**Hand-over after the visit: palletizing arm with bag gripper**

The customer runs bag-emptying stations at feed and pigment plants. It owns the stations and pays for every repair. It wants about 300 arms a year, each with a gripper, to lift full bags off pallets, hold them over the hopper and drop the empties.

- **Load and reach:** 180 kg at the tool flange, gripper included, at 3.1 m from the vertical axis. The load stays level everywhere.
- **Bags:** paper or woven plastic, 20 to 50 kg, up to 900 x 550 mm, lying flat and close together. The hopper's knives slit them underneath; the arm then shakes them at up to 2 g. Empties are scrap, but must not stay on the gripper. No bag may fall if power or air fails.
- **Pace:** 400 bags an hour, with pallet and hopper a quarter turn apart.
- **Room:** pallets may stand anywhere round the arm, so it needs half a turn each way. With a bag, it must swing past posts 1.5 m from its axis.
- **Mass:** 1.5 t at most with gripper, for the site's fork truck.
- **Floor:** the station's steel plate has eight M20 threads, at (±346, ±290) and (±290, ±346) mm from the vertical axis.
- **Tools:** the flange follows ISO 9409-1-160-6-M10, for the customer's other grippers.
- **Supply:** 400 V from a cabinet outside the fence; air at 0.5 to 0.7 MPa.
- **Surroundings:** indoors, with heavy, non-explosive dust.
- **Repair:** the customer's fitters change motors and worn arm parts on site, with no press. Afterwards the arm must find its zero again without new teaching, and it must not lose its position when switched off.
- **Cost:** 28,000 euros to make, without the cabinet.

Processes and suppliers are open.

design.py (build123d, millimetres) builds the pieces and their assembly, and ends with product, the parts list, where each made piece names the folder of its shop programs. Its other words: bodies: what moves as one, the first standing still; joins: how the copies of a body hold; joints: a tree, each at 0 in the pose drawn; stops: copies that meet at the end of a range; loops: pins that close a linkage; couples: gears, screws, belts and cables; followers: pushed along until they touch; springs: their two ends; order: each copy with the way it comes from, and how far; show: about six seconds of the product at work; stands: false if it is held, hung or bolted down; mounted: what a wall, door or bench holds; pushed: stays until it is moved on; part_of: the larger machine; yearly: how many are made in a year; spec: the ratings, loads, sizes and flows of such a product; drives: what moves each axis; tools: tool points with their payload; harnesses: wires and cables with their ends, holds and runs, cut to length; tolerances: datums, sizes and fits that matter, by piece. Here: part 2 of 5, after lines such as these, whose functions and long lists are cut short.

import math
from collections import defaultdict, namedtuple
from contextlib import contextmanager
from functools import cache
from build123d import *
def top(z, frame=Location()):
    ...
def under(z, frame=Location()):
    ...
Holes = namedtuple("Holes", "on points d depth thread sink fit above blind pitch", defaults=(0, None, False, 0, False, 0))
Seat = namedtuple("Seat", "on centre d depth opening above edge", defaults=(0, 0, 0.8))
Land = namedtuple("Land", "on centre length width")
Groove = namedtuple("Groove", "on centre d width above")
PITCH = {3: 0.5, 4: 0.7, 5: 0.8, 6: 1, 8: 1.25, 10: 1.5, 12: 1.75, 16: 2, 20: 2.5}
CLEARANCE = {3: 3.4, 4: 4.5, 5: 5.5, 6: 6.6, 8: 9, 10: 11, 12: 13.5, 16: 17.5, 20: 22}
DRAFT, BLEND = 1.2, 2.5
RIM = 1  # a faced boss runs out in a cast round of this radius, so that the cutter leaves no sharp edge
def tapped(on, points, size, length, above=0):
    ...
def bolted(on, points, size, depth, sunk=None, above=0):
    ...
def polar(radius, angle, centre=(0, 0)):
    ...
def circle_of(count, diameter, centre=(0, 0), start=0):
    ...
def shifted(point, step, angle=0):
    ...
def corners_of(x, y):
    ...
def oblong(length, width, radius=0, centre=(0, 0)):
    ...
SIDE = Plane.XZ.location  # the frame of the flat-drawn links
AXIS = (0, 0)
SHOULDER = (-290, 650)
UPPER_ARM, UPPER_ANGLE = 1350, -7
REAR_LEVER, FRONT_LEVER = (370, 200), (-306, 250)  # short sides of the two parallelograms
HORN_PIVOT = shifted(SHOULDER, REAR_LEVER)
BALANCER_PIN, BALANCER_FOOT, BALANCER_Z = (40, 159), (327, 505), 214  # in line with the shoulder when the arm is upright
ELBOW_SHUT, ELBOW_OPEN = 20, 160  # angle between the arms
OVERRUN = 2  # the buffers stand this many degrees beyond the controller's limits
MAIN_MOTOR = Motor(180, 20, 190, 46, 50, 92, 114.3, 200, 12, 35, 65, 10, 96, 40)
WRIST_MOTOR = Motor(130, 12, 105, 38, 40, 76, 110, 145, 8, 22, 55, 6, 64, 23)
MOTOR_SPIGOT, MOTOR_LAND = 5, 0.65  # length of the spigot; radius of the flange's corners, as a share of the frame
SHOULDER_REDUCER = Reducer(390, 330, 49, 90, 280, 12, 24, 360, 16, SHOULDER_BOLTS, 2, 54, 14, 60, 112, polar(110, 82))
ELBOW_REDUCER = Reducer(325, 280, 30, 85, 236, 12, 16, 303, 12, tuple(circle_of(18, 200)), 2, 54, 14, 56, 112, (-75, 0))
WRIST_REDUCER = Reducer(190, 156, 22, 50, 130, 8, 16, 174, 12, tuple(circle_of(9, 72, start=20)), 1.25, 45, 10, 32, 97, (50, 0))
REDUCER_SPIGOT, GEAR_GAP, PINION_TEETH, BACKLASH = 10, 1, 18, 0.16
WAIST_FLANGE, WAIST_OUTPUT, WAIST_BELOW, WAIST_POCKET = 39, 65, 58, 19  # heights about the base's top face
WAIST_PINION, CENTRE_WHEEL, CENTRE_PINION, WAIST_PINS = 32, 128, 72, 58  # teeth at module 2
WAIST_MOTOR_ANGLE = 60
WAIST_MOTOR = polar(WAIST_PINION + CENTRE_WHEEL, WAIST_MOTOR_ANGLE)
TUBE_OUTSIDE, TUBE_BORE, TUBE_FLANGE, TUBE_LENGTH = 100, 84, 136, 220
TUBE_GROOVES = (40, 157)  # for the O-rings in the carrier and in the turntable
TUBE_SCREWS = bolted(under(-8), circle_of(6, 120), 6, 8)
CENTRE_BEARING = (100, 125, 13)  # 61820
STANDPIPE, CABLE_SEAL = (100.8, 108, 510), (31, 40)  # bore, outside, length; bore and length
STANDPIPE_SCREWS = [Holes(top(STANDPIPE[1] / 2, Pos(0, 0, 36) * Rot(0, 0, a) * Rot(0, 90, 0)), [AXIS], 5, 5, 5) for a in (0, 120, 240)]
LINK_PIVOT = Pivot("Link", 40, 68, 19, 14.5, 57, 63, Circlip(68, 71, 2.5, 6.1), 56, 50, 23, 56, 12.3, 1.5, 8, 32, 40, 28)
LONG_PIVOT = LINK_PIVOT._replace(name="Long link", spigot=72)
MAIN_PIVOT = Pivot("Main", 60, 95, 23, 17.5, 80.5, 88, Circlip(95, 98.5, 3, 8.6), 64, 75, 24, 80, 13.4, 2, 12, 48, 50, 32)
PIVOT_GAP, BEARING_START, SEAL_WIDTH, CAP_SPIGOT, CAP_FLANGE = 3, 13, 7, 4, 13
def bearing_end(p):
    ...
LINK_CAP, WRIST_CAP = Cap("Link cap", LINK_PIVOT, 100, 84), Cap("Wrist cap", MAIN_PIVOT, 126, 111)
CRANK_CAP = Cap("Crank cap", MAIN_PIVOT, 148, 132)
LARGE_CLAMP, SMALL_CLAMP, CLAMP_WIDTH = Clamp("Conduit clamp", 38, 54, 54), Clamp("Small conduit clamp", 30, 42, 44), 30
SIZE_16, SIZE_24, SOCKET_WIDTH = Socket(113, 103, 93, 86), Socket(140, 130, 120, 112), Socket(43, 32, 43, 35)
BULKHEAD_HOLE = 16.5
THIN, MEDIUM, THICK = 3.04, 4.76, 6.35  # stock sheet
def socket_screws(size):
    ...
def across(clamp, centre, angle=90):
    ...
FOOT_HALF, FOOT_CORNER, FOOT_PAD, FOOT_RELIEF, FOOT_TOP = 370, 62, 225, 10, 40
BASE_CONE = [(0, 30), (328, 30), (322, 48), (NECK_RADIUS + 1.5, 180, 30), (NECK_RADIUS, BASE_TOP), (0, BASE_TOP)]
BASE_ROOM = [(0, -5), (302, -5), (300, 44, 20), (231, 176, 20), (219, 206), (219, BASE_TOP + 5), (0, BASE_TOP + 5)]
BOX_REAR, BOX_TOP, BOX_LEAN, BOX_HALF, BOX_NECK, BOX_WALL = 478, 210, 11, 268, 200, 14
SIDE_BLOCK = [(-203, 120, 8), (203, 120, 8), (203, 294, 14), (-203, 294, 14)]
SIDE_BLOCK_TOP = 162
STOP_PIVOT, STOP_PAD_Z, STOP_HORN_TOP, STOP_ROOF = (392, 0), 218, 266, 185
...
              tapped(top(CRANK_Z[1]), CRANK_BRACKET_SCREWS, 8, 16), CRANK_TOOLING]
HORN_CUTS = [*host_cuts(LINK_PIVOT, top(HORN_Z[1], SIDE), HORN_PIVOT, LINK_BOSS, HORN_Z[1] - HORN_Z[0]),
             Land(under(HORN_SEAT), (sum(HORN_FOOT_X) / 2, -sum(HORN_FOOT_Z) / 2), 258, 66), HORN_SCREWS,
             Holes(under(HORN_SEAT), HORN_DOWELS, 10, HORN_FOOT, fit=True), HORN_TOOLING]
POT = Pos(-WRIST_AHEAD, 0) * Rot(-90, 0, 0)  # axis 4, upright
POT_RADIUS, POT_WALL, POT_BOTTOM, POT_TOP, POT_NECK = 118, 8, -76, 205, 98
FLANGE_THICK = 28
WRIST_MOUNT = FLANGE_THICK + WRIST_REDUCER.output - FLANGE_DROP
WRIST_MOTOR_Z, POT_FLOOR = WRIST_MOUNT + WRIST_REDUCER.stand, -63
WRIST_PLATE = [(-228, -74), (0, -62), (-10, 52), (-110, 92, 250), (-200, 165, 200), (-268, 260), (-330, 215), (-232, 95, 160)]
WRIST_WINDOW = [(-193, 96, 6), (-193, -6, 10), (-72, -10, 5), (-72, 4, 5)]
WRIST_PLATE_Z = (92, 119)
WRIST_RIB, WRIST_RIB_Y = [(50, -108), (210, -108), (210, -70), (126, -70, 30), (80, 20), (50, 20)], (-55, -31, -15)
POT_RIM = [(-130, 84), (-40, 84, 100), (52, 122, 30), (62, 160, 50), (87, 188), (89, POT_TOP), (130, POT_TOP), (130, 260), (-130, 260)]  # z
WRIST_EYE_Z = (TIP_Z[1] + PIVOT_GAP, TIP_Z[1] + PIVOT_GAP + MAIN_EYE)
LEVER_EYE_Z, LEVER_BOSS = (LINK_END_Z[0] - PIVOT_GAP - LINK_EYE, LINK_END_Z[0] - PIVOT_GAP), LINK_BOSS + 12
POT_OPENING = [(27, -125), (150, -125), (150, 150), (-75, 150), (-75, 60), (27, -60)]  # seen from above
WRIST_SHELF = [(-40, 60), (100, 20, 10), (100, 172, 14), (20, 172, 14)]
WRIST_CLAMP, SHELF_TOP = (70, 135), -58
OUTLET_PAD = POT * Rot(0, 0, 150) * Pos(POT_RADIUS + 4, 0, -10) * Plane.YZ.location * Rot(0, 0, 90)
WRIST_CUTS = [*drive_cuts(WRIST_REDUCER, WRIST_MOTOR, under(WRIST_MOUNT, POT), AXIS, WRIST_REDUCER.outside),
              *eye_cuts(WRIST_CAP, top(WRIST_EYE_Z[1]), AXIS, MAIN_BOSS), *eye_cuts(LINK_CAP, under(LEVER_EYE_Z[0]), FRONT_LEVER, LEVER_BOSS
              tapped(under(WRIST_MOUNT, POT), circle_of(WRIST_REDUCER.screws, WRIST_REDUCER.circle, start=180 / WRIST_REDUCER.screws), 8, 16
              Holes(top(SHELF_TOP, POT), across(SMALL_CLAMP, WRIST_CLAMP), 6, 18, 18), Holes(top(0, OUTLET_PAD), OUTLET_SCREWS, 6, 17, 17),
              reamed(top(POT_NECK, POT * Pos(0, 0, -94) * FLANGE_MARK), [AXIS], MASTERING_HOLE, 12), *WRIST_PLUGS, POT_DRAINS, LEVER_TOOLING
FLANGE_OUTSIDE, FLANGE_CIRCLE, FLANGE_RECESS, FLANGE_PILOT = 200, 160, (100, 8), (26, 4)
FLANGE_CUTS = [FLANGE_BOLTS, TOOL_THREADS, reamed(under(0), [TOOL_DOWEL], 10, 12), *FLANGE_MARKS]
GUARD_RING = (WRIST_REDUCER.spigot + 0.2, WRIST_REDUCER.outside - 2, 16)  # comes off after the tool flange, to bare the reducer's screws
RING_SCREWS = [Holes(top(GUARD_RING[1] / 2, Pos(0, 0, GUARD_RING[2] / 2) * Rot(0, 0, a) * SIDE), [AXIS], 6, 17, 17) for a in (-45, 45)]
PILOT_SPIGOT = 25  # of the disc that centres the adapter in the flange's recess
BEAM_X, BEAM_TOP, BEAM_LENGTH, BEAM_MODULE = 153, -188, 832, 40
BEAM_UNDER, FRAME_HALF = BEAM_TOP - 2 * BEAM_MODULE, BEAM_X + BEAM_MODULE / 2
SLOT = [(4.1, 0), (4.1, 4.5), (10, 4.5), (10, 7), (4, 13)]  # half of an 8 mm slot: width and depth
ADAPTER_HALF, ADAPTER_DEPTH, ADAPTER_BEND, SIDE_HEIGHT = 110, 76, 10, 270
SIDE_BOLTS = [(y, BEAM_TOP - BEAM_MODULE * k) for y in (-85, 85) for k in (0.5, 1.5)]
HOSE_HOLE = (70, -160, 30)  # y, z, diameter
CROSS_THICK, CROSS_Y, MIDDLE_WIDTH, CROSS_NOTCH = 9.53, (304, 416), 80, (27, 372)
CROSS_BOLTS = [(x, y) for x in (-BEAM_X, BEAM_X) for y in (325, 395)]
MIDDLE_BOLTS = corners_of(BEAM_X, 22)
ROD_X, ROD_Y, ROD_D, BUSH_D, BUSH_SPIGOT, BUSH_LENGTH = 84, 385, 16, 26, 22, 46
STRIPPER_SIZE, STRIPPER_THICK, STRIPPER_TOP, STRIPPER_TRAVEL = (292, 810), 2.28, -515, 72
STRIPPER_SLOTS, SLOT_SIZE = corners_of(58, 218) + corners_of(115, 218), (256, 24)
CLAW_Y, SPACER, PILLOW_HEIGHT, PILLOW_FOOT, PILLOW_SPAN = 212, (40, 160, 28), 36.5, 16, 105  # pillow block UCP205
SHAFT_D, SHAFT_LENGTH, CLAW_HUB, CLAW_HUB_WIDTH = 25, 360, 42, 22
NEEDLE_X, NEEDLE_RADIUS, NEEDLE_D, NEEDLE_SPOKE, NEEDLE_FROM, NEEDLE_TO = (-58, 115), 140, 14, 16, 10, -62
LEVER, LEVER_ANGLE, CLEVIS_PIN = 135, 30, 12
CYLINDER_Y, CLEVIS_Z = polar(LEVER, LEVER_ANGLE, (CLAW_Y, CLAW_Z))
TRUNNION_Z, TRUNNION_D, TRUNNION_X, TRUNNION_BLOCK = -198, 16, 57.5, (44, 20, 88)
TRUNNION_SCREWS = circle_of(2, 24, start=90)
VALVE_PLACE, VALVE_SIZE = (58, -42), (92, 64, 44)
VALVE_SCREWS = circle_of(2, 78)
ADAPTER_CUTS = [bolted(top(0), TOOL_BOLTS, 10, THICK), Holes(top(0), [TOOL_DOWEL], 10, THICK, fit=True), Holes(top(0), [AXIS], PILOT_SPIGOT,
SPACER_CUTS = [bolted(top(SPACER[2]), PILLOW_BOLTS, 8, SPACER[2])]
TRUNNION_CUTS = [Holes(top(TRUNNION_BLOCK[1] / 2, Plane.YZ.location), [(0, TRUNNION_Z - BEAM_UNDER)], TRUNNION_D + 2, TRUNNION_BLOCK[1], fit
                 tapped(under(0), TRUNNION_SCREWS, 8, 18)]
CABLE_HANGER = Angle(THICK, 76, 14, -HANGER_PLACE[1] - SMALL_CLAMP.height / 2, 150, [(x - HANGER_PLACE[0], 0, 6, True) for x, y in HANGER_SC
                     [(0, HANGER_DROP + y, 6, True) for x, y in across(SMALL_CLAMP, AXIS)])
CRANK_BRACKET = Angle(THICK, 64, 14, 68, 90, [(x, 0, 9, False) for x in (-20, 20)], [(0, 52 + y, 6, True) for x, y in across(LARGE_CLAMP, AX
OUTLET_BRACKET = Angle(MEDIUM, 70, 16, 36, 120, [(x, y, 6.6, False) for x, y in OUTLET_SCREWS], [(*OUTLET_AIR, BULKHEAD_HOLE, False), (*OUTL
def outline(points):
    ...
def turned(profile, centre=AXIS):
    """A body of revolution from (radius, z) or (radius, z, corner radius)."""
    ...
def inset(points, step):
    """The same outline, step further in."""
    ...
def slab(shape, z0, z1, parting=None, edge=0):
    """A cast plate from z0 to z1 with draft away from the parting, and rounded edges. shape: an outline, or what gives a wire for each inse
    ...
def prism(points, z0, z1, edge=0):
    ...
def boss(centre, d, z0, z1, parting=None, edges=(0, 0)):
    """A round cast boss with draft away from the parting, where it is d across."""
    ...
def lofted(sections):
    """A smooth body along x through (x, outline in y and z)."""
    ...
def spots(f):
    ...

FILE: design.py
def cutter(f):
    """What a seat, a groove or a hole takes away, with its mouth at z = 0."""
    r = f.d / 2
    if isinstance(f, Seat):
        return turned([(0, -f.depth), (r, -f.depth), (r, -f.edge), *[(r + f.edge, 0)] * (f.edge > 0), (0, 0)])
    if isinstance(f, Groove):
        return ring(0, f.d, -f.width, 0)
    wall = [(r, -f.depth)]
    if 0 < f.thread < f.depth:
        core = round(f.d - (f.pitch or PITCH[f.d]), 1) / 2
        wall = [(core, -f.depth), (core, -f.thread), (r, -f.thread)]
    if f.sink:
        wall += [(r, -f.sink[1]), (f.sink[0] / 2, -f.sink[1])]
    return turned([(0, -f.depth), *wall, (wall[-1][0], f.above), (0, f.above)])


def machine(*features):
    """Bores and drills the part that is being built; its pads and lands are drawn at their finished height."""
    for kind in (Seat, Groove, Holes):
        tools = [f.on.at(*p) * tool for f in features if isinstance(f, kind) for tool in [cutter(f)] for p in spots(f)]
        if tools:
            add(tools, mode=Mode.SUBTRACT)


def blend(builder, radius, *places):
    """Rounds the inside corners of a casting: all of them, or the chains of edges that pass nearest to the places."""
    sides, chains = defaultdict(list), []
    for face in builder.faces():
        for edge in face.edges():
            sides[edge].append(face.normal_at(edge @ 0.5))
    for edge, normals in sides.items():
        if normals[0].cross(normals[-1]).dot(edge % 0.5) < -0.4:
            met = [chain for chain in chains if set(chain.vertices()) & set(edge.vertices())]
            chains = [chain for chain in chains if not any(chain is other for other in met)] + [ShapeList([edge, *[e for chain in met for e in chain]])]
    if places:
        chains = [min(chains, key=lambda chain: min(edge.distance_to(place) for edge in chain)) for place in places]
    fillet([edge for chain in chains for edge in chain], radius)


def gear_room(r, motor):
    """The grease room between a reducer, at z = 0, and its motor"""
    wide, neck = r.spigot / 2 - 6, motor.spigot / 2 - 10
    floor = -(REDUCER_SPIGOT + GEAR_GAP + r.width + 11)
    funnel = min(wide - 14, motor.circle / 2)
    return turned([(0, 5), (wide, 5), (wide - 1, floor, 6), (funnel, floor, 6), (neck, 16 - r.stand), (neck, -r.stand - 5), (0, -r.stand - 5)])


# ================================================================ castings
def base_box(inset=0):
    """The connector box behind the cone, or with an inset the room in it."""
    with BuildPart() as box:
        for z in (FOOT_RELIEF + inset, BOX_TOP - inset):
            rear = BOX_REAR - inset - (z - FOOT_RELIEF) * math.tan(math.radians(BOX_LEAN))
            lean = inset + (z - FOOT_RELIEF) * math.tan(math.radians(DRAFT))
            half = [(60 + lean, BOX_NECK - lean), (290 + lean / 2, BOX_NECK - lean, 12), (345 + lean / 2, BOX_HALF - lean, 12), (rear, BOX_HALF - lean, 12)]
            with BuildSketch(Plane.XY.offset(z)):
                add(outline(half + [(x, -y, *r) for x, y, *r in half[::-1]]))
        loft(ruled=True)
        fillet(box.edges().group_by(Axis.Z)[-1], 6)
    return box.part


@cache
def base_outer(feet=0):
    a, b = FOOT_HALF, FOOT_HALF - FOOT_CORNER
    with BuildPart() as base:
        add(slab([(*shifted(AXIS, p, 90 * k), 12) for k in range(4) for p in ((a, b), (b, a))], FOOT_RELIEF, FOOT_TOP, FOOT_RELIEF, 3))
        add(turned(BASE_CONE))
        add(base_box())
        add(slab(SIDE_BLOCK, FOOT_TOP - 5, SIDE_BLOCK_TOP, 0, 6))
        add(boss(STOP_PIVOT, STOP_HUB - 1, BOX_TOP - 8, STOP_PAD_Z, 0))
        add(boss(WAIST_MARK, 56, BOX_TOP - 8, MARK_POST_TOP, 0))
        blend(base, 2 * BLEND)
        lean = (STOP_BUFFER_Z - BOX_TOP + 8) * math.tan(math.radians(DRAFT))
        for horn in STOP_HORNS:
            add(horn * slab(oblong(*HORN_SIZE, 6, (HORN_SIZE[0] / 2 - lean, 0)), BOX_TOP - 8, STOP_HORN_TOP, 0, 2))
        blend(base, BLEND, *[(horn * Pos(0, 0, BOX_TOP)).position for horn in STOP_HORNS])
        pad = slab([(a, FOOT_PAD, 6), (a, b, 12), (b, a, 12), (FOOT_PAD, a, 6), (FOOT_PAD, FOOT_PAD, 40)], -feet, FOOT_RELIEF, FOOT_RELIEF)
        with PolarLocations(0, 4):
            add(pad)
    return base.part


@cache
def base_room():
    with BuildPart() as room:
        add(turned(BASE_ROOM))
        add(base_box(BOX_WALL))
        add(prism(oblong(370, 150, 12, (0, 200)), FOOT_TOP - 10, SIDE_BLOCK_TOP - 16, 6))
        add(slab(oblong(130, 280, 15, (STOP_PIVOT[0] + 10, 0)), STOP_ROOF, BOX_TOP, BOX_TOP, 8), mode=Mode.SUBTRACT)  # thicker under the stop
        add(boss(STOP_PIVOT, STOP_HUB, STOP_ROOF - 15, BOX_TOP, BOX_TOP, (6, 0)), mode=Mode.SUBTRACT)
        add(BASE_EARTH * prism(oblong(30, 80, 12, (0, -25)), -EARTH_LUG, 0), mode=Mode.SUBTRACT)
        add(PANEL * prism(oblong(*PANEL_WINDOW, 15), -BOX_WALL - 5, 5))
    return room.part


@cache
def make_base():
    with BuildPart() as base:
        add(base_outer())
        add(base_room(), mode=Mode.SUBTRACT)
        machine(*BASE_CUTS)
    return base.part


def pedestal_foot(floor, front):
    """The radius in which both sides of the pedestal meet a floor, from x = front to its heel."""
    far, near = [[(-z + way * (PEDESTAL_FOOT + 1), floor - 4), (-z + way * (PEDESTAL_FOOT + 1), floor), (-z, floor, PEDESTAL_FOOT), (-z, floor + 30)]
                 for z, way in zip(PEDESTAL_Z, (1, -1))]
    return Plane.YZ.location * prism(far + near[::-1], front, PEDESTAL[4][0])


def pedestal_sole():
    plan = SOLE + [(x, -y, r) for x, y, r in SOLE[::-1]]
    with BuildPart() as sole:
        add(prism(inset(plan, -6), TABLE_FLOOR - 4, TABLE_FLOOR))
        add(slab(plan, TABLE_FLOOR, SOLE_TOP, TABLE_FLOOR, 4))
        blend(sole, 4)
        add(pedestal_foot(SOLE_TOP, SOLE[0][0] + 8))
    return sole.part


def shoulder_housing():
    """The ring that carries the shoulder drive, with the motor's boss behind it, on a pedestal and in a cradle."""
    at, (far, near), clear = SIDE * Pos(*SHOULDER), PEDESTAL_Z, HOUSING_RADIUS + 7
    with BuildPart() as housing:
        for z, rear, x_far, x_near, z_far, z_near in CRADLE:
            with BuildSketch(Plane.XY.offset(z)):
                add(outline([(rear, -z_far, 6), (x_far, -z_far, 6), (x_near, -near, 12), (x_near, -z_near, 6), (rear, -z_near, 6)]))
        loft()
        add(BUFFER_FRAMES[1] * prism(CRADLE_TOP, -100, 100), mode=Mode.SUBTRACT)
        add(BUFFER_FRAMES[-1] * prism(BUFFER_LUG, *BUFFER_LUG_Z))
        add([at * turned([(0, z), (clear, z, 6), (clear, 5 * z), (0, 5 * z)]) for z in PEDESTAL_Z], mode=Mode.SUBTRACT)  # room for the reducer and its screws
        add(SIDE * prism(PEDESTAL, far, near))
        add(pedestal_foot(TABLE_FLOOR, PEDESTAL[3][0]))
        add(at * boss(AXIS, 2 * HOUSING_RADIUS + 2, *HOUSING_Z, edges=(4, RIM)))
        face = HOUSING_Z[1] - SHOULDER_REDUCER.stand
        add(at * turned([(0, face), (MOTOR_BOSS / 2 - 1, face, RIM), (MOTOR_BOSS / 2, far, 4), (MOTOR_BOSS / 2 + 5, far), (MOTOR_BOSS / 2 + 5, far + 4), (0, far + 4)]))
        add(at * prism(oblong(56, 56, 5, (-93, 169)), near - 40, near))  # pad for the mastering hole
        add(prism(oblong(18, 50, 6, (PEDESTAL_RIB[0], -35)), TABLE_FLOOR - 5, PEDESTAL_RIB[1]))
    return housing.part


def sleeve_land(centre, way, stock=0):
    """Small enough to be faced through the pin's bore in the opposite cheek."""
    low, high = sorted(BALANCER_Z + way * z for z in (SLEEVE_SPAN / 2 - stock, BALANCER_GAP / 2 + 1))
    return boss(centre, BALANCER_PIN_STEP - 2, low, high, BALANCER_Z + way * BALANCER_GAP)


def waist_motor_pad(stock=0):
    side = MAIN_MOTOR.frame + 6
    return Pos(*WAIST_MOTOR) * Rot(0, 0, WAIST_MOTOR_ANGLE) * prism(oblong(side, side, 34), TABLE_FLOOR - 5, WAIST_MOTOR_Z + stock)


@cache
def turntable_outer():
    gap = BALANCER_GAP / 2
    with BuildPart() as table:
        add(turned(TABLE_DISH))
        add(prism(DECK, DECK_UNDER, DECK_TOP, 3))
        add(turned(TABLE_TUB), mode=Mode.SUBTRACT)
        add(waist_motor_pad())
        add(boss(WAIST_MOTOR, 250, WAIST_MOTOR_Z, DECK_TOP + 5, DECK_TOP + 5), mode=Mode.SUBTRACT)
        add(shoulder_housing())
        for z in (-110, -45, 30):
            add(SIDE * prism(FRONT_RIB, z, z + 18))
        add(slab(STOP_LUG, *STOP_LUG_Z, STOP_LUG_Z[1]))
        length, width = DOG_SIZE
        add(slab(oblong(length, width, width / 2, ((length - width) / 2 - DOG_RADIUS, 0)), DOG_BOTTOM, STOP_LUG_Z[0], STOP_LUG_Z[0], 2))
        add(slab([(*shifted(WAIST_MARK, p, 30), 14) for p in ((16, 15), (-40, 15), (-40, -15), (16, -15))], TABLE_BOTTOM, TABLE_BOTTOM + 24, STOP_LUG_Z[1]))
        for angle in ZERO_TABS:
            add(Rot(0, 0, angle) * slab(oblong(11, 24, 3, (261, 0)), DOG_BOTTOM, TABLE_BOTTOM, TABLE_BOTTOM))
        add(SIDE * prism(NEAR_CHEEK, *NEAR_CHEEK_Z, 4))
        add(SIDE * prism(FAR_CHEEK, *FAR_CHEEK_Z))
        add(prism(horn_foot(), HORN_SEAT - 38, HORN_SEAT))
        add(SIDE * boss(BALANCER_FOOT, 92, BALANCER_FOOT_Z, BALANCER_Z - gap, edges=(RIM, 0)))
        add(SIDE * boss(BALANCER_FOOT, 84, BALANCER_Z + gap, NEAR_CHEEK_Z[0] + 5))
        add(SIDE * sleeve_land(BALANCER_FOOT, 1))
        corners = [(BALANCER_FOOT, NEAR_CHEEK_Z[0]), (shifted(BALANCER_FOOT, (-46, 0)), FAR_CHEEK_Z[1]), (polar(*SHOULDER_MARK, SHOULDER), 0), (polar(HOUSING_RADIUS, 20, SHOULDER), 0),
                   (PEDESTAL_RIB, PEDESTAL_Z[1]), ((HORN_PIVOT[0], HORN_SEAT), FAR_CHEEK_Z[0])]
        blend(table, BLEND, *[(x, -z, y) for (x, y), z in corners], (*polar(70, WAIST_MOTOR_ANGLE), TABLE_FLOOR), (*WAIST_MARK, TABLE_BOTTOM), (-DOG_RADIUS, 0, DOG_BOTTOM))
        add(pedestal_sole())
    return table.part


@cache
def turntable_room():
    with BuildPart() as room:
        add(turned([(0, TABLE_BOTTOM - 5), (138, TABLE_BOTTOM - 5), (137, GEAR_ROOF, 4), (60, GEAR_ROOF), (58, GEAR_ROOF - 2), (46, GEAR_ROOF - 2),
                    (46, TABLE_FLOOR + 5), (0, TABLE_FLOOR + 5)]))  # round the centre gear
        add(boss(WAIST_MOTOR, 77, TABLE_BOTTOM - 5, WAIST_MOTOR_Z + 5))
        add(boss(WAIST_MOTOR, 150, TABLE_SEAT + 14, TABLE_FLOOR - 2, edges=(6, 6)))
        add(SIDE * Pos(*SHOULDER, HOUSING_Z[1]) * gear_room(SHOULDER_REDUCER, MAIN_MOTOR))
        add(SIDE * prism(oblong(SIZE_16.window + 2, SOCKET_WIDTH.window + 1, 4, CHEEK_SOCKET), NEAR_CHEEK_Z[0] - 5, NEAR_CHEEK_Z[1] + 5))
        add(SIDE * prism(oblong(76, 110, 30, shifted(CHEEK_SOCKET, (4, 10))), FAR_CHEEK_Z[0] - 5, FAR_CHEEK_Z[1] + 5))  # cable way
    return room.part


@cache
def make_turntable():
    with BuildPart() as table:
        add(turntable_outer())
        add(turntable_room(), mode=Mode.SUBTRACT)
        machine(*TABLE_CUTS, TABLE_BOLTS)
    return table.part


def horn_foot():
    (x0, x1), (z0, z1) = HORN_FOOT_X, HORN_FOOT_Z
    return [(x0, -z0, 6), (x1, -z0, 6), (x1, -z1, 6), (x0, -z1, 6)]


@cache
def horn_outer(foot=0):
    parting = sum(HORN_WEB_Z) / 2
    (x0, x1), z0, z1 = HORN_FOOT_X, HORN_SEAT - 3, HORN_SEAT + HORN_FOOT
    with BuildPart() as horn:
        add(SIDE * slab([(x0, z0), (x1, z0), (x1, z1, 4), (x0, z1, 4)], *HORN_FOOT_Z, parting))
        add(SIDE * slab(HORN_WEB, *HORN_WEB_Z, parting, 5))
        add(SIDE * boss(HORN_PIVOT, LINK_BOSS + 2, *HORN_Z, parting, (4, 0)))
        add(SIDE * slab(HORN_POCKET, parting + 2, HORN_WEB_Z[1] + 2, HORN_WEB_Z[1] + 2, 3), mode=Mode.SUBTRACT)
        blend(horn, BLEND)
        add(SIDE * slab(HORN_RIB, parting, HORN_WEB_Z[1] + 8, parting, 3))
        if not foot:
            split(bisect_by=Plane.XY.offset(HORN_SEAT))
    return horn.part


@cache
def make_horn():
    with BuildPart() as horn:
        add(horn_outer())
        machine(*HORN_CUTS)
    return horn.part


def mastering_ear(z0, z1, parting):
    reach = ELBOW_MARK[0] + 14
    return slab([(140, -30), (reach, -12, 12), (reach, 12, 12), (140, 30)], z0, z1, parting)


def lower_section(x, rear, front, far, near, bevel, wall=0):
    rear, front, far, near = rear + wall, front - wall, far + wall, near - wall
    lean = lambda z: abs(z - LOWER_PARTING) * math.tan(math.radians(2))
    soft = min(bevel, 12)
    return x, [(rear, LOWER_PARTING), (rear + lean(far), far, 12), (front - lean(far), far, 12), (front, LOWER_PARTING),
               (front - lean(near - bevel), near - bevel, soft), (front - lean(near) - bevel, near, soft), (rear + lean(near), near, 14)]


@cache
def lower_arm_hub():
    with BuildPart() as hub:
        add(boss(AXIS, 2 * HUB_RADIUS, *HUB_Z, LOWER_PARTING, (4, 0)))
        add(slab(HUB_TAIL, HUB_Z[0] + 30, HUB_Z[1], LOWER_PARTING))
    return hub.part


@cache
def lower_arm_outer():
    mid = LOWER_PARTING
    with BuildPart() as arm:
        add(lofted([lower_section(*row) for row in LOWER_ROWS]))
        add(boss(shifted(ELBOW_AT, (170, 0)), 596, HEAD_Z[1], 300, 300, (6, 0)), mode=Mode.SUBTRACT)
        add(boss(ELBOW_AT, 2 * HEAD_RADIUS, *HEAD_Z, mid, (5, 8)))
        add(boss(ELBOW_AT, 152, HEAD_Z[1] - 5, CRANK_HOST_Z, mid))
        add(slab(LOBE, *LOBE_Z, mid, 6))
        add(lower_arm_hub())
        add(slab(LOBE_POCKET, LOBE_Z[0] - 2, 122, LOBE_Z[0] - 2, 4), mode=Mode.SUBTRACT)
        add(slab(WINDOW_RECESS, LOBE_Z[1] - 9, LOBE_Z[1] + 2, LOBE_Z[1] + 2), mode=Mode.SUBTRACT)
        for (x, y, z), way in zip(LOWER_CLAMPS, (1, -1)):
            add(slab(oblong(STRAP[0], STRAP[1] + 4, 10, (x + way * 45, y)), z - 26, z, mid))
        add(slab(oblong(*SHOULDER_DOG_SIZE, 4, SHOULDER_DOG), HOUSING_Z[1], 100, mid))  # meets the shoulder's buffers
        dog = oblong(ARM_PAD[0], 36, 5, ELBOW_DOG)
        add(Pos(*ELBOW_AT) * Rot(0, 0, OVERRUN - ELBOW_SHUT) * slab(dog, *ELBOW_DOG_Z, mid))  # meets the elbow's pad
        add(Pos(*ELBOW_AT) * mastering_ear(HEAD_Z[0], mid, mid))
        add(slab([(1010, -90), (1095, -124, 10), (1150, -126, 6), (1160, -100)], 170, 252, mid, 4))
        add(slab(oblong(30, 30, 4, (232, 186)), 99, 124, mid))  # pad for the zero mark
        blend(arm, BLEND, *LOWER_CLAMPS, (*ELBOW_AT, HEAD_Z[1]))
    return arm.part


def fork_outline(reach, grow=0):
    """The sector through which the balancer swings, seen from the arm."""
    low, high = FORK_SWING
    r = FORK_RADIUS + grow
    tip = polar(r / math.cos(math.radians((high - low - 180) / 2)), (low + high) / 2, BALANCER_PIN)
    return [(*tip, r), polar(reach, high, tip), (-reach, -reach), polar(1.7 * reach, low, tip)]


@cache
def lower_arm_room():
    rows = [(170, -66, 196, 95, 326, 14), *LOWER_ROWS[2:7], LOWER_ROWS[7], (1215, -131, 152, 140, 264, 25)]
    with BuildPart() as room:
        add(lofted([lower_section(*row, LOWER_WALL) for row in rows]))
        add([boss(ELBOW_AT, 264, HEAD_Z[0], 300, 300), boss(shifted(ELBOW_AT, (170, 0)), 622, HEAD_Z[1] - LOWER_WALL, 310, 310)], mode=Mode.SUBTRACT)
        add(prism([(110, -40, 10), (200, -46, 10), (200, 170, 10), (104, 196, 10)], 112, 312, 8))
        add(lower_arm_hub(), mode=Mode.SUBTRACT)
        add(SIDE * prism(FORK_GUSSET, -FORK_GUSSET_Y[1], -FORK_GUSSET_Y[0], 6), mode=Mode.SUBTRACT)
        add(prism(fork_outline(300), *FORK_Z, FORK_BLEND))
        add(prism([(70, 60), (130, 60), (130, 184), (70, 196)], *FORK_Z))  # opens the fork into the beam
        for z0, z1 in ((FORK_Z[0], BALANCER_Z - BALANCER_GAP / 2), (BALANCER_Z + BALANCER_GAP / 2, FORK_Z[1])):
            add(boss(BALANCER_PIN, 78, z0, z1), mode=Mode.SUBTRACT)
        add(sleeve_land(BALANCER_PIN, -1), mode=Mode.SUBTRACT)
        add(slab(oblong(60, 400, 8, SHOULDER_DOG), 90, 128, 90, 6), mode=Mode.SUBTRACT)  # a rib behind the shoulder's dog
        add(prism(BOLT_WINDOW, HUB_Z[1], LOBE_Z[1] + 2))
        add(boss(CORE_HOLE, 78, 280, 330, 280))
        for centre in CORE_HOLES_FAR:
            add(boss(centre, 78, 85, 160, 160))
        add(Pos(128, 215, 205) * Rot(90, 0, 0) * prism(oblong(26, 96, 12.5), -40, 40))  # vent of the core
        for centre, d, z, deep in ((AXIS, 60, SHOULDER_OUTPUT, 4), (ELBOW_AT, 110, ELBOW_OUTPUT, 28)):
            add(boss(centre, d, z - 10, z + deep, z - 10, (0, 3)))  # relief in the middle of each seat
    return room.part


@cache
def make_lower_arm():
    with BuildPart() as arm:
        add(lower_arm_outer())
        add(lower_arm_room(), mode=Mode.SUBTRACT)
        machine(*LOWER_CUTS)
    return arm.part


def upper_section(x, bottom, crease, high, far, near, wall=0):
    bottom, crease, high, far, near = bottom + 1.2 * wall, crease + 0.7 * wall, high - wall, far + wall, near - wall
    lean = lambda z: abs(z) * math.tan(math.radians(2))
    return x, [(bottom, UPPER_PARTING), (bottom + lean(far), far, 9), (high - lean(far), far, 9), (high, UPPER_PARTING), (high - lean(near), near, 9), (crease, near, 9)]


@cache
def upper_arm_outer():
    mid = UPPER_PARTING
    with BuildPart() as arm:
        add(lofted([upper_section(*row) for row in UPPER_ROWS]))
        add(boss(AXIS, 2 * BARREL_RADIUS, *BARREL_Z, mid, (6, 0)))
        add(boss(TIP, MAIN_BOSS + 2, *TIP_Z, mid, (5, 0)))
        add(slab(TIP_NOSE, -18, 52, mid))
        add(boss(TIP, 92, TIP_Z[0] - 2, -2, TIP_Z[0] - 2, (0, 5)), mode=Mode.SUBTRACT)
        add(slab(ARM_LUG, 60, ARM_LUG_Z, mid, 4))
        add(slab(oblong(34, 66, 5, (-228, 6)), ARM_LUG_Z - 14, ARM_LUG_Z + 2, ARM_LUG_Z + 2), mode=Mode.SUBTRACT)
        add(slab(oblong(HATCH_SIZE[0] + 2, HATCH_SIZE[1] + 2, 10, HATCH), HATCH_Z - 12, HATCH_Z, mid))
        for clamp, x, y, z, angle in UPPER_CLAMPS:
            add(Pos(x, y) * Rot(0, 0, angle) * slab(oblong(clamp.span + 24, CLAMP_WIDTH + 6, 8), z, z + 14, mid))
        blend(arm, BLEND, (*ARM_LUG[2][:2], HATCH_Z), (*HATCH, HATCH_Z), *[pad[1:4] for pad in UPPER_CLAMPS])
        add(slab(RISE_LEDGE, 60, 121, mid, 3))
        blend(arm, BLEND, (*RISE_LEDGE[0][:2], HATCH_Z))
        add(Rot(0, 0, ELBOW_MARK[1]) * mastering_ear(mid, ELBOW_MOUNT - 4, mid))
    return arm.part


@cache
def upper_arm_room():
    with BuildPart() as room:
        add(lofted([upper_section(*row, UPPER_WALL) for row in UPPER_ROWS]))
        add([prism(oblong(140, 400, 0, TIP), -100, 100), prism(oblong(210, 400), -100, 100)], mode=Mode.SUBTRACT)
        add(ring(0, 2 * BARREL_RADIUS + 2, -100, 100), mode=Mode.SUBTRACT)
        add(slab(oblong(130, 108, 8, (RISE_STOP[0], 114)), 54, 80, 80, 6), mode=Mode.SUBTRACT)  # the wall is thicker behind the ledge
        add(slab(oblong(*HATCH_WINDOW, 14, HATCH), 50, HATCH_Z + 2, 50))
        for centre in UPPER_CORE_HOLES:
            add(boss(centre, 52, -55, 0, 0))
        add(Pos(0, 0, ELBOW_MOUNT) * gear_room(ELBOW_REDUCER, MAIN_MOTOR))
        face = ELBOW_MOUNT - ELBOW_REDUCER.stand
        add(turned([(0, face), (MOTOR_BOSS / 2 - 1, face), (MOTOR_BOSS / 2 + 1, 20, 8), (146, 20, 8), (152, BARREL_Z[0] - 2), (0, BARREL_Z[0] - 2)]))  # round the motor's boss
    return room.part


@cache
def make_upper_arm():
    with BuildPart() as arm:
        add(upper_arm_outer())
        add(upper_arm_room(), mode=Mode.SUBTRACT)
        machine(*UPPER_CUTS)
    return arm.part


def recess_both_sides(shape, z0, z1, depth):
    add(slab(shape, z1 - depth, z1 + 1, z1 + 1, 4), mode=Mode.SUBTRACT)
    add(slab(shape, z0 - 1, z0 + depth, z0 - 1, 4), mode=Mode.SUBTRACT)


def bowed(arc, width):
    """A band with round ends along an arc, as slab takes it."""
    def wire(step):
        with BuildSketch() as band:
            SlotArc(arc, width - 2 * step)
        return band.wire()
    return wire


@cache
def rear_link_outer():
    with BuildPart() as link:
        add(slab(bowed(REAR_ARC, REAR_WIDTH), *REAR_BAR_Z, edge=4))
        for start, end in REAR_PANELS:
            recess_both_sides(bowed(REAR_ARC.trim(start, end), REAR_WIDTH - 24), *REAR_BAR_Z, PANEL_DEPTH)
        for centre in (AXIS, ELBOW_AT):
            add(boss(centre, LINK_BOSS + 2, *REAR_EYE_Z, edges=(RIM, RIM)))
        for centre in REAR_TOOLING.points:
            add(boss(centre, 30, REAR_BAR_Z[0] - 3, REAR_BAR_Z[1] + 3))
        blend(link, BLEND)
    return link.part


@cache
def make_rear_link():
    with BuildPart() as link:
        add(rear_link_outer())
        machine(*REAR_CUTS)
    return link.part

@cache
def upper_link_outer():
    mid, half = sum(LINK_BAR_Z) / 2, LINK_WIDTH / 2
    edge = [(0, half + 14), (-110, half, 200), (110 - UPPER_ARM, half, 200), (-UPPER_ARM, half + 14)]
    with BuildPart() as link:
        add(slab(edge + [(x, -y, *r) for x, y, *r in edge[::-1]], *LINK_BAR_Z, edge=3))
        add(slab([(LINK_BOSSES[1] + 20, half - 2, 8), (LINK_BOSSES[2] - 20, half - 2, 8), (LINK_BOSSES[2] - 20, 2 - half, 8), (LINK_BOSSES[1] + 20, 2 - half, 8)],
                 LINK_BAR_Z[0] - 14, mid, mid, 3))  # the middle bay is thicker
        for a, b in zip(LINK_BOSSES, LINK_BOSSES[1:]):
            bay = oblong(a - b - 56, LINK_WIDTH - 22, 14, ((a + b) / 2, 0))
            back = LINK_BAR_Z[0] - (14 if a == LINK_BOSSES[1] else 0)
            add(slab(bay, mid + 6, LINK_BAR_Z[1] + 1, LINK_BAR_Z[1] + 1, 4), mode=Mode.SUBTRACT)
            add(slab(bay, back - 1, mid - 6, back - 1, 4), mode=Mode.SUBTRACT)
        add(boss(AXIS, LINK_BOSS + 2, *LINK_EYE_Z, mid, (RIM, RIM)))
        add(boss(TIP, LINK_BOSS + 8, *LINK_END_Z, mid, (RIM, 4)))
        for centre in LINK_TOOLING.points:
            add(boss(centre, 30, mid, LINK_BAR_Z[1] + 3, mid))
        blend(link, BLEND)
    return link.part


@cache
def make_upper_link():
    with BuildPart() as link:
        add(upper_link_outer())
        machine(*LINK_CUTS)
    return link.part


@cache
def bell_crank_outer():
    mid = sum(CRANK_Z) / 2
    radius, start, end, width = CRANK_WINDOW
    with BuildPart() as crank:
        add(slab(CRANK_PLATE, *CRANK_Z, edge=5))
        recess_both_sides(CRANK_PANEL, *CRANK_Z, 12)
        recess_both_sides(bowed(Edge.make_circle(radius, start_angle=start, end_angle=end), width), *CRANK_Z, 15)
        add(boss(AXIS, CRANK_HUB + 2, *CRANK_EYE_Z, mid, (RIM, RIM)))
        add(boss(FRONT_LEVER, LINK_BOSS + 4, CRANK_FRONT_Z, CRANK_BOSS_Z, mid, (RIM, 4)))
        add(boss(REAR_LEVER, LINK_BOSS + 8, CRANK_REAR_Z, CRANK_BOSS_Z, mid, (RIM, 4)))
        blend(crank, BLEND, (*FRONT_LEVER, mid), (*REAR_LEVER, mid))
    return crank.part


@cache
def make_bell_crank():
    with BuildPart() as crank:
        add(bell_crank_outer())
        machine(*CRANK_CUTS)
    return crank.part


def wrist_eye():
    return boss(AXIS, MAIN_BOSS + 2, *WRIST_EYE_Z, sum(WRIST_PLATE_Z) / 2, (RIM, RIM))


def wrist_rib():
    low, _, high = WRIST_RIB_Y
    strip = prism(oblong(170, high - low + 6, 0, (-90, (low + high) / 2)), WRIST_PLATE_Z[0], WRIST_PLATE_Z[1] - 8)  # of the plate, for the rib to blend into
    with BuildPart() as rib:
        for neighbour, radius in ((wrist_eye(), 4), (strip, BLEND)):
            with BuildPart() as joint:
                add([neighbour, POT * prism(WRIST_RIB, low, high, 4)])
                blend(joint, radius)
    return rib.part


@cache
def wrist_outer():
    with BuildPart() as wrist:
        add(POT * turned([(0, WRIST_MOUNT), (POT_NECK, WRIST_MOUNT, RIM), (POT_NECK, POT_BOTTOM - 4, 8), (POT_RADIUS, POT_BOTTOM, 8), (POT_RADIUS, POT_TOP + 5), (0, POT_TOP + 5)]))
        add(Rot(0, -90, 0) * prism(POT_RIM, 0, 400), mode=Mode.SUBTRACT)
        add(prism([(-250, 215), (-193, 130), (0, 130), (0, 215)], 0, 130), mode=Mode.SUBTRACT)
        add(POT * prism(POT_OPENING, SHELF_TOP + 12, POT_TOP + 5), mode=Mode.SUBTRACT)
        add(POT * ring(0, 2 * POT_NECK, POT_FLOOR, WRIST_MOTOR_Z))  # the motor's boss
        add(slab(WRIST_PLATE, *WRIST_PLATE_Z, edge=4))
        add(slab(WRIST_WINDOW, WRIST_PLATE_Z[0] - 6, WRIST_PLATE_Z[1] + 2, WRIST_PLATE_Z[1] + 2), mode=Mode.SUBTRACT)
        add(wrist_eye())
        add(boss(FRONT_LEVER, LEVER_BOSS + 2, *LEVER_EYE_Z, sum(WRIST_PLATE_Z) / 2, (RIM, RIM)))
        add(POT * prism(WRIST_SHELF, POT_BOTTOM + 2, SHELF_TOP))
        add(OUTLET_PAD * prism(oblong(62, 44, 6), -12, 0))
        blend(wrist, BLEND, OUTLET_PAD.position, (*AXIS, WRIST_PLATE_Z[1]))
        add(wrist_rib())
    return wrist.part


@cache
def wrist_room():
    inside = POT_RADIUS - POT_WALL
    with BuildPart() as room:
        add(POT * turned([(0, WRIST_MOTOR_Z), (88, WRIST_MOTOR_Z, RIM), (90, POT_FLOOR, 4), (inside, POT_FLOOR, 6), (inside, 150), (90, 188), (90, POT_TOP + 2), (0, POT_TOP + 2)]))
        split(bisect_by=Plane.XY.offset(inside - 6), keep=Keep.BOTTOM)
        add(POT * prism(WRIST_RIB, POT_BOTTOM, WRIST_RIB_Y[1]), mode=Mode.SUBTRACT)
        add(under(WRIST_MOUNT, POT).at() * gear_room(WRIST_REDUCER, WRIST_MOTOR))
    return room.part


@cache
def make_wrist():
    with BuildPart() as wrist:
        add(wrist_outer())
        add(wrist_room(), mode=Mode.SUBTRACT)
        machine(*WRIST_CUTS)
    return wrist.part


# ================================================================ turned pieces
def lathe_profile(outer, inner=()):
    """A closed section from the outer and the inner line, both from the lower end upward."""
    return [*outer, *(list(inner)[::-1] or [(0, outer[-1][1]), (0, outer[0][1])])]


def ring(bore, outside, z0, z1):
    return turned([(bore / 2, z0), (outside / 2, z0), (outside / 2, z1), (bore / 2, z1)])


def gear_outline(module, teeth):
    """Involute teeth of 20 degrees, one of them on +x."""
    pitch = module * teeth / 2
    base, root, tip = pitch * math.cos(math.radians(20)), pitch - 1.25 * module, pitch + module
    involute = lambda r: math.degrees(math.tan(a := math.acos(base / r)) - a)
    half = lambda r: 90 / teeth - math.degrees(BACKLASH / 2 / pitch) + involute(pitch) - involute(max(r, base))
    start = max(root, base)
    edges = []
    for k in range(teeth):
        at = lambda r, side, k=k: polar(r, 360 * k / teeth + side * half(r))
        for side in (-1, 1):
            edges += [Edge.make_line(at(root, side), at(start, side))] if start > root else []
            edges.append(Edge.make_three_point_arc(at(start, side), at((start + tip) / 2, side), at(tip, side)))
        edges += [Edge.make_line(at(tip, -1), at(tip, 1)), Edge.make_line(at(root, 1), at(root, -1, k + 1))]
    return Face(Wire(edges))


def gear(module, teeth, z0, z1):
    return Solid.extrude(Pos(0, 0, z0) * gear_outline(module, teeth), (0, 0, z1 - z0))


Pinion = namedtuple("Pinion", "motor module teeth start end hub screw")  # z from the motor's face
ARM_PINION, WRIST_PINION = (Pinion(m, r.module, PINION_TEETH, r.stand - REDUCER_SPIGOT - GEAR_GAP - r.width, r.stand - REDUCER_SPIGOT - GEAR_GAP, hub, screw)
                            for m, r, hub, screw in ((MAIN_MOTOR, SHOULDER_REDUCER, 54, 8), (WRIST_MOTOR, WRIST_REDUCER, 36, 5)))
TABLE_PINION = Pinion(MAIN_MOTOR, 2, WAIST_PINION, 60, 78, 54, 8)
KEY_RELIEF = 4  # a groove in the bore for the slotting tool to run out in


def pinion_lines(p):
    """The hub tapers towards the teeth, so that the hob can run out."""
    low, hub, bore, tip, stub = MOTOR_SPIGOT + 1, p.hub / 2, p.motor.shaft / 2, p.module * (p.teeth + 2) / 2, p.motor.stub
    neck = min(hub, tip - 2.5 * p.module)
    waist = [(hub, stub - 2), (tip, stub + 5), (neck, stub + 5)] if neck < hub else []
    hole, relief, end = CLEARANCE[p.screw] / 2, round(keyway_depth(p) + 0.8, 1), keyway_end(p.motor)
    return ([(hub - 1, low), (hub, low + 1), *waist, (neck, p.start), (tip, p.start), (tip, p.end)],
            [(bore + 0.5, low), (bore, low + 0.5), (bore, end), (relief, end), (relief, end + KEY_RELIEF), (bore, end + KEY_RELIEF), (bore, stub), (hole, stub), (hole, p.end)])


def keyway_end(motor):
    return motor.stub - 8


def key_height(motor):
    return motor.shaft / 2 + {10: 3, 6: 2.5}[motor.key]  # DIN 6885


def keyway_depth(p):
    return key_height(p.motor) + 0.3


@cache
def make_pinion(p):
    outer, inner = pinion_lines(p)
    with BuildPart() as pinion:
        add(turned(lathe_profile(outer[:-2])))
        add(gear(p.module, p.teeth, p.start, p.end))
        add(turned(lathe_profile(inner)), mode=Mode.SUBTRACT)
        with Locations((0, 0, MOTOR_SPIGOT)):
            Box(keyway_depth(p), p.motor.key, keyway_end(p.motor) - MOTOR_SPIGOT + 1, align=(Align.MIN, Align.CENTER, Align.MIN), mode=Mode.SUBTRACT)
    return pinion.part


def make_arm_pinion():
    return make_pinion(ARM_PINION)


def make_waist_pinion():
    return make_pinion(TABLE_PINION)


def make_wrist_pinion():
    return make_pinion(WRIST_PINION)


def pin_thread(p):
    start = bearing_end(p) + 1
    return start, start + p.nut_height


def pin_line(p):
    collar, journal, (start, end) = p.collar / 2, p.bore / 2, pin_thread(p)
    relief = journal - 0.8 * p.pitch
    return [(collar - 1, -p.spigot), (collar, 1 - p.spigot), (collar, BEARING_START - 1), (collar - 1, BEARING_START), (journal, BEARING_START),
            (journal, start - 6), (journal - 0.5, start - 5), (relief, start - 5), (relief, start), (journal, start), (journal, end - 1.5), (journal - 1.5, end)]


def pin_cuts(p):
    return [tapped(under(-p.spigot), circle_of(6, p.circle), p.screw, p.length - p.grip + 3)]


@cache
def make_pivot_pin(p):
    with BuildPart() as pin:
        add(turned(lathe_profile(pin_line(p))))
        machine(*pin_cuts(p))
    return pin.part


def make_link_pin():
    return make_pivot_pin(LINK_PIVOT)


def make_long_link_pin():
    return make_pivot_pin(LONG_PIVOT)


def make_main_pin():
    return make_pivot_pin(MAIN_PIVOT)


def cap_lines(cap):
    """z = 0 on the eye's face; the cap is hollow over the nut."""
    p, low, floor = cap.pivot, -CAP_SPIGOT, CAP_FLANGE - 2.5
    spigot, rim, room = p.outside / 2 - 0.05, cap.outside / 2, p.nut / 2 + 1.5
    return ([(spigot - 0.4, low), (spigot, low + 0.4), (spigot, 0), (rim, 0), (rim, CAP_FLANGE - 1.5), (rim - 1.5, CAP_FLANGE)],
            [(room + 1, low), (room, low + 1), (room, floor), (0, floor), (0, CAP_FLANGE)])


def cap_screws(cap):
    return bolted(top(CAP_FLANGE), circle_of(6, cap.circle), 5, CAP_FLANGE, 5.5)


@cache
def make_pivot_cap(cap):
    with BuildPart() as lid:
        add(turned(lathe_profile(*cap_lines(cap))))
        machine(cap_screws(cap))
    return lid.part


def make_link_cap():
    return make_pivot_cap(LINK_CAP)


def stub_line():
    """Carries the buffer ring that limits the upper arm's rise"""
    r, foot, end = (RISE_RING[0] + RING_STRETCH) / 2, CAP_FLANGE + STUB_FOOT[1], CAP_FLANGE + STUB_FOOT[1] + RISE_RING[2]
    return [(STUB_FOOT[0] / 2, CAP_FLANGE), (STUB_FOOT[0] / 2 - 2, foot), (r, foot), (r, end - 1.5), (r - 1.5, end)]


def make_stop_cap():
    with BuildPart() as lid:
        add(make_pivot_cap(LINK_CAP))
        add(turned(lathe_profile(stub_line())))
    return lid.part


def make_wrist_cap():
    return make_pivot_cap(WRIST_CAP)


def make_crank_cap():
    return make_pivot_cap(CRANK_CAP)


def balancer_pin_line():
    r, big, (head, thick) = BALANCER_PIN_D / 2 - 0.02, BALANCER_PIN_STEP / 2 - 0.02, BALANCER_PIN_HEAD
    step = SLEEVE_SPAN / 2 - EYE_DEPTH
    return [(r - 1.5, -BALANCER_PIN_LENGTH), (r, 3 - BALANCER_PIN_LENGTH), (r, step), (big - 0.8, step), (big, step + 0.8), (big, 0),
            (head / 2, 0), (head / 2, thick - 1), (head / 2 - 1, thick)]


BALANCER_PIN_SCREWS = bolted(top(BALANCER_PIN_HEAD[1]), circle_of(3, BALANCER_PIN_CIRCLE), 6, BALANCER_PIN_HEAD[1], 6)


@cache
def make_balancer_pin():
    with BuildPart() as pin:
        add(turned(lathe_profile(balancer_pin_line())))
        machine(BALANCER_PIN_SCREWS)
    return pin.part


def stop_pin_line():
    """z = 0 on the shoulder that it is pressed down to."""
    (end, deep, journal, head), high = STOP_PIN, STOP_LEVER[2] + 0.3
    r, big = end / 2 + 0.03, journal / 2 - 0.05
    return [(r - 1, -deep), (r, 2 - deep), (r, 0), (big - 0.5, 0), (big, 0.5), (big, high), (head / 2, high), (head / 2, high + 5), (head / 2 - 1, high + 6)]


def make_stop_pin():
    with BuildPart() as pin:
        add(turned(lathe_profile(stop_pin_line())))
    return pin.part


STOP_LEVER_CUTS = [Land(top(STOP_LEVER[2]), AXIS, STOP_HUB, STOP_HUB), Land(under(0), AXIS, STOP_HUB, STOP_HUB),
                   Seat(top(STOP_LEVER[2]), AXIS, STOP_PIN[2], STOP_LEVER[2] + 0.5, STOP_PIN[2] - 8)]


@cache
def stop_lever_outer():
    reach, width, high = STOP_LEVER
    with BuildPart() as lever:
        add(boss(AXIS, STOP_HUB, 0, high))
        add(slab(oblong(reach + width, width, width / 2, (reach / 2, 0)), 2, high - 2, edge=2))
    return lever.part


def make_stop_lever():
    with BuildPart() as lever:
        add(stop_lever_outer())
        machine(*STOP_LEVER_CUTS)
    return lever.part


def sleeve_lines(bore, outside, length, edge=0.5):
    r, big = bore / 2, outside / 2
    return ([(big - edge, 0), (big, edge), (big, length - edge), (big - edge, length)], [(r + edge, 0), (r, edge), (r, length - edge), (r + edge, length)])


EYE_SLEEVE = (BALANCER_PIN_D + 0.04, EYE_BEARING[0] + 0.02, SLEEVE_SPAN / 2 - 1)  # two in each bearing; pressing in closes the bore to size
BEARING_SPACER = (TUBE_OUTSIDE + 0.2, 109, GEAR_ROOF - 2 - (TABLE_SEAT - WAIST_POCKET + 3) - 2 * CENTRE_BEARING[2] - 0.2)  # leaves 0.2 of end play


@cache
def make_sleeve(sizes):
    with BuildPart() as sleeve:
        add(turned(lathe_profile(*sleeve_lines(*sizes))))
    return sleeve.part


def eye_sleeve_lines():
    (outer, inner), collar, thick = sleeve_lines(*EYE_SLEEVE), SLEEVE_COLLAR / 2, (SLEEVE_SPAN - EYE_BEARING[2]) / 2
    return [(collar - 0.5, 0), (collar, 0.5), (collar, thick), (outer[1][0], thick), *outer[2:]], inner


@cache
def make_eye_sleeve():
    with BuildPart() as sleeve:
        add(turned(lathe_profile(*eye_sleeve_lines())))
    return sleeve.part


def make_standpipe():
    with BuildPart() as pipe:
        add(ring(*STANDPIPE[:2], 0, STANDPIPE[2]))
        machine(*STANDPIPE_SCREWS)
    return pipe.part


def make_trunnion_bush():
    return make_sleeve((TRUNNION_D, TRUNNION_D + 2.05, TRUNNION_BLOCK[1], 0.3))


def make_bearing_spacer():
    return make_sleeve(BEARING_SPACER)


def make_guard_ring():
    with BuildPart() as guard:
        add(make_sleeve(GUARD_RING))
        machine(*RING_SCREWS)
    return guard.part


def pilot_line():
    r, big, high = PILOT_SPIGOT / 2 - 0.03, FLANGE_RECESS[0] / 2 - 0.04, FLANGE_RECESS[1] - 0.3
    return [(r - 0.5, -6), (r, -5.5), (r, 0), (big, 0), (big, high - 0.8), (big - 0.8, high)]


def make_tool_pilot():
    with BuildPart() as pilot:
        add(turned(lathe_profile(pilot_line())))
    return pilot.part


def tube_lines():
    r, bore, flange = TUBE_OUTSIDE / 2, TUBE_BORE / 2, TUBE_FLANGE / 2
    return ([(flange - 1, -8), (flange, -7), (flange, 0), (r, 0), (r, TUBE_LENGTH - 2), (r - 1, TUBE_LENGTH)],
            [(bore + 4, -8), (bore, -4), (bore, TUBE_LENGTH - 4), (bore + 4, TUBE_LENGTH)])


@cache
def make_cable_tube():
    with BuildPart() as tube:
        add(turned(lathe_profile(*tube_lines())))
        for z in TUBE_GROOVES:
            spigot_groove(TUBE_OUTSIDE, z)
        machine(TUBE_SCREWS)
    return tube.part


def flange_lines():
    r, (recess, deep), (pilot, high) = FLANGE_OUTSIDE / 2, FLANGE_RECESS, FLANGE_PILOT
    end = FLANGE_THICK + high
    return ([(r - 1, 0), (r, 1), (r, FLANGE_THICK - 1), (r - 1, FLANGE_THICK), (pilot / 2, FLANGE_THICK), (pilot / 2, end - 0.8), (pilot / 2 - 0.8, end)],
            [(recess / 2 + 0.8, 0), (recess / 2, 0.8), (recess / 2, deep), (0, deep), (0, end)])


@cache
def make_tool_flange():
    with BuildPart() as flange:
        add(turned(lathe_profile(*flange_lines())))
        machine(*FLANGE_CUTS)
    return flange.part


# ================================================================ sheet pieces
Blank = namedtuple("Blank", "thick rim holes windows", defaults=((),))  # holes: x, y, diameter, and "tap" or "ream" if they are finished later


def plain(points, size):
    return [(x, y, CLEARANCE[size]) for x, y in points]


def threaded(points, size):
    return [(x, y, size, "tap") for x, y in points]


def cut_blank(blank):
    with BuildPart() as plate:
        with BuildSketch():
            add(outline(blank.rim))
            for window in blank.windows:
                add(outline(window), mode=Mode.SUBTRACT)
            for x, y, d, *_ in blank.holes:
                with Locations((x, y)):
                    Circle(d / 2, mode=Mode.SUBTRACT)
        extrude(amount=blank.thick)
    return plate.part


def gasket_for(size, window, radius, screws):
    return Blank(GASKET, inset(oblong(*size, 10), 1), [(x, y, GASKET_SPACER) for x, y in screws], [oblong(*window, radius)])


CONNECTOR_PLATE = Blank(THICK, oblong(*PANEL_SIZE, 10),
                        plain(PANEL_SCREWS, 6) + threaded([shifted(s, c, 90) for s, size in SOCKET_SIZES.items() for c in socket_screws(size)], 4)
                        + threaded([EARTH_SCREW, *[shifted(BOARD_PLACE, p) for p in BATTERY_SCREWS]], 6) + [(*AIR_INLET, BULKHEAD_HOLE)],
                        [oblong(SOCKET_WIDTH.window, size.window, 3, s) for s, size in SOCKET_SIZES.items()] + [oblong(*BATTERY_WINDOW, 5, BOARD_PLACE)])
BATTERY_COVER = Blank(MEDIUM, oblong(*BATTERY_LID, 10), plain(BATTERY_SCREWS, 6) + threaded(BOARD_HOLES, 3))  # comes off with board and cell
BATTERY_GASKET = gasket_for(BATTERY_LID, BATTERY_WINDOW, 5, BATTERY_SCREWS)
BOTTOM_COVER = Blank(THIN, [(*p, 100) for p in circle_of(8, 690, start=22.5)], plain(BOTTOM_SCREWS, 6) + [(*AXIS, 12)])  # with a drain hole
PANEL_GASKET = gasket_for(PANEL_SIZE, PANEL_WINDOW, 15, PANEL_SCREWS)
HUB_COVER = Blank(THIN, [(-104, 138, 8), *[(*polar(187, a), 166) for a in (157, 202, 247)], (12, -176, 30), (34, -217, 5), (69, -207, 5), (80, -150, 30),
                         (138, -98, 10), (140, 10, 40), (80, 108, 30), (-40, 104, 60)], plain(HUB_COVER_SCREWS, 6))
ARM_COVER = Blank(THIN, oblong(*HATCH_SIZE, 9), plain(HATCH_SCREWS, 6))
CLAMP_STRAP = Blank(MEDIUM, oblong(STRAP[0] - 6, STRAP[1], 8, (45, 0)), plain([*across(LARGE_CLAMP, AXIS), (STRAP[2], 0)], 6))
ADAPTER_SIDE = Blank(THICK, oblong(2 * ADAPTER_HALF, SIDE_HEIGHT, 3, (0, -SIDE_HEIGHT / 2)),
                     plain(SIDE_BOLTS, 8) + threaded([shifted(VALVE_PLACE, p) for p in VALVE_SCREWS], 5) + [HOSE_HOLE])
END_PLATE = Blank(CROSS_THICK, [(FRAME_HALF, CROSS_Y[0], 3), (FRAME_HALF, CROSS_Y[1], 3), (-FRAME_HALF, CROSS_Y[1], 3), (-FRAME_HALF, CROSS_Y[0], 3),
                                (-CROSS_NOTCH[0], CROSS_Y[0], 3), (-CROSS_NOTCH[0], CROSS_NOTCH[1], 8), (*CROSS_NOTCH, 8), (CROSS_NOTCH[0], CROSS_Y[0], 3)],
                  plain(CROSS_BOLTS + [shifted((x, CYLINDER_Y), p) for x in (-TRUNNION_X, TRUNNION_X) for p in TRUNNION_SCREWS], 8)
                  + [(x, ROD_Y, BUSH_SPIGOT, "ream") for x in (-ROD_X, ROD_X)])
MIDDLE_PLATE = Blank(CROSS_THICK, oblong(2 * FRAME_HALF, MIDDLE_WIDTH, 3), plain(MIDDLE_BOLTS, 8) + [(x, 0, BUSH_SPIGOT, "ream") for x in (-ROD_X, ROD_X)])
RODS = [(x, y) for x in (-ROD_X, ROD_X) for y in (-ROD_Y, 0, ROD_Y)]
STRIPPER_PLATE = Blank(STRIPPER_THICK, oblong(*STRIPPER_SIZE, 3), plain(RODS, 8), [oblong(SLOT_SIZE[1], SLOT_SIZE[0], SLOT_SIZE[1] / 2, c) for c in STRIPPER_SLOTS])


def make_connector_plate():
    return cut_blank(CONNECTOR_PLATE)


def make_panel_gasket():
    return cut_blank(PANEL_GASKET)


def make_battery_cover():
    return cut_blank(BATTERY_COVER)


def make_battery_gasket():
    return cut_blank(BATTERY_GASKET)


def make_bottom_cover():
    return cut_blank(BOTTOM_COVER)


def make_hub_cover():
    return cut_blank(HUB_COVER)


def make_arm_cover():
    return cut_blank(ARM_COVER)


def make_clamp_strap():
    return cut_blank(CLAMP_STRAP)


def make_adapter_side():
    return cut_blank(ADAPTER_SIDE)


def make_end_plate():
    return cut_blank(END_PLATE)


def make_middle_plate():
    return cut_blank(MIDDLE_PLATE)


def make_stripper_plate():
    return cut_blank(STRIPPER_PLATE)


def bend_radius(thick):
    return {MEDIUM: 5, THICK: 9}[thick]


def bend_angle(a):
    t, r = a.thick, bend_radius(a.thick)
    with BuildPart() as bracket:
        with BuildSketch(Plane.YZ):
            add(outline([(-a.heel, 0), (a.reach, 0, r + t), (a.reach, a.height), (a.reach - t, a.height), (a.reach - t, t, r), (-a.heel, t)]))
        extrude(amount=a.width / 2, both=True)
        machine(*[Holes(top(t), [(x, y)], d, t) for x, y, d, _ in a.foot_holes], *[Holes(under(-a.reach, SIDE), [(x, z)], d, t) for x, z, d, _ in a.leg_holes])
    return bracket.part


def make_cable_hanger():
    return bend_angle(CABLE_HANGER)


def make_crank_bracket():
    return bend_angle(CRANK_BRACKET)


def make_outlet_bracket():
    return bend_angle(OUTLET_BRACKET)


def make_adapter_channel():
    half = [(ADAPTER_HALF, 0, ADAPTER_BEND + THICK), (ADAPTER_HALF, -ADAPTER_DEPTH), (ADAPTER_HALF - THICK, -ADAPTER_DEPTH), (ADAPTER_HALF - THICK, -THICK, ADAPTER_BEND)]
    with BuildPart() as channel:
        with BuildSketch(Plane.YZ):
            add(outline(half + [(-y, *rest) for y, *rest in half[::-1]]))
        extrude(amount=FRAME_HALF, both=True)
        machine(*ADAPTER_CUTS)
    return channel.part


# ================================================================ gripper pieces
def beam_section():
    """Rim and hollow of the 40 x 80 profile with six 8 mm slots."""
    m, rim = BEAM_MODULE / 2, []
    for turn, face, half, slots in ((0, m, 2 * m, (-m, m)), (90, 2 * m, m, (0,)), (180, m, 2 * m, (-m, m)), (270, 2 * m, m, (0,))):
        side = [(face, 2 - half)]
        for s in slots:
            side += [(face - d, s - w) for w, d in SLOT] + [(face - d, s + w) for w, d in SLOT[::-1]]
        rim += [shifted(AXIS, p, turn) for p in side + [(face, half - 2)]]
    hollow = [(16, 5), (9, 6.5), (4, 11), (-4, 11), (-9, 6.5), (-16, 5)]
    return rim, hollow + [(-x, -y) for x, y in hollow]


BEAM_CORES = [(0, -BEAM_MODULE / 2, 6.8), (0, BEAM_MODULE / 2, 6.8), *[(x, y, 6) for x, y in corners_of(BEAM_MODULE / 2 - 5, BEAM_MODULE - 5)]]


@cache
def make_beam():
    rim, hollow = beam_section()
    return cut_blank(Blank(BEAM_LENGTH, rim, BEAM_CORES, [hollow]))


@cache
def make_pillow_spacer():
    with BuildPart() as block:
        Box(*SPACER, align=(Align.CENTER, Align.CENTER, Align.MIN))
        machine(*SPACER_CUTS)
    return block.part


@cache
def make_trunnion_block():
    with BuildPart() as block:
        Box(TRUNNION_BLOCK[1], TRUNNION_BLOCK[0], TRUNNION_BLOCK[2], align=(Align.CENTER, Align.CENTER, Align.MIN))
        machine(*TRUNNION_CUTS)
    return block.part


def rod_line(d, z0, z1, edge=1):
    r = d / 2
    return [(r - edge, z0), (r, z0 + edge), (r, z1 - edge), (r - edge, z1)]


def cross_hole(z, angle, reach):
    return Holes(top(reach, Pos(0, 0, z) * Rot(0, 0, angle) * Rot(90, 0, 0)), [AXIS], 10.2, 2 * reach)


SHAFT_LINE = rod_line(SHAFT_D - 0.02, -SHAFT_LENGTH / 2, SHAFT_LENGTH / 2)
SHAFT_CUTS = [cross_hole(0, LEVER_ANGLE, SHAFT_D / 2), *[cross_hole(x, NEEDLE_FROM, SHAFT_D / 2) for x in NEEDLE_X]]
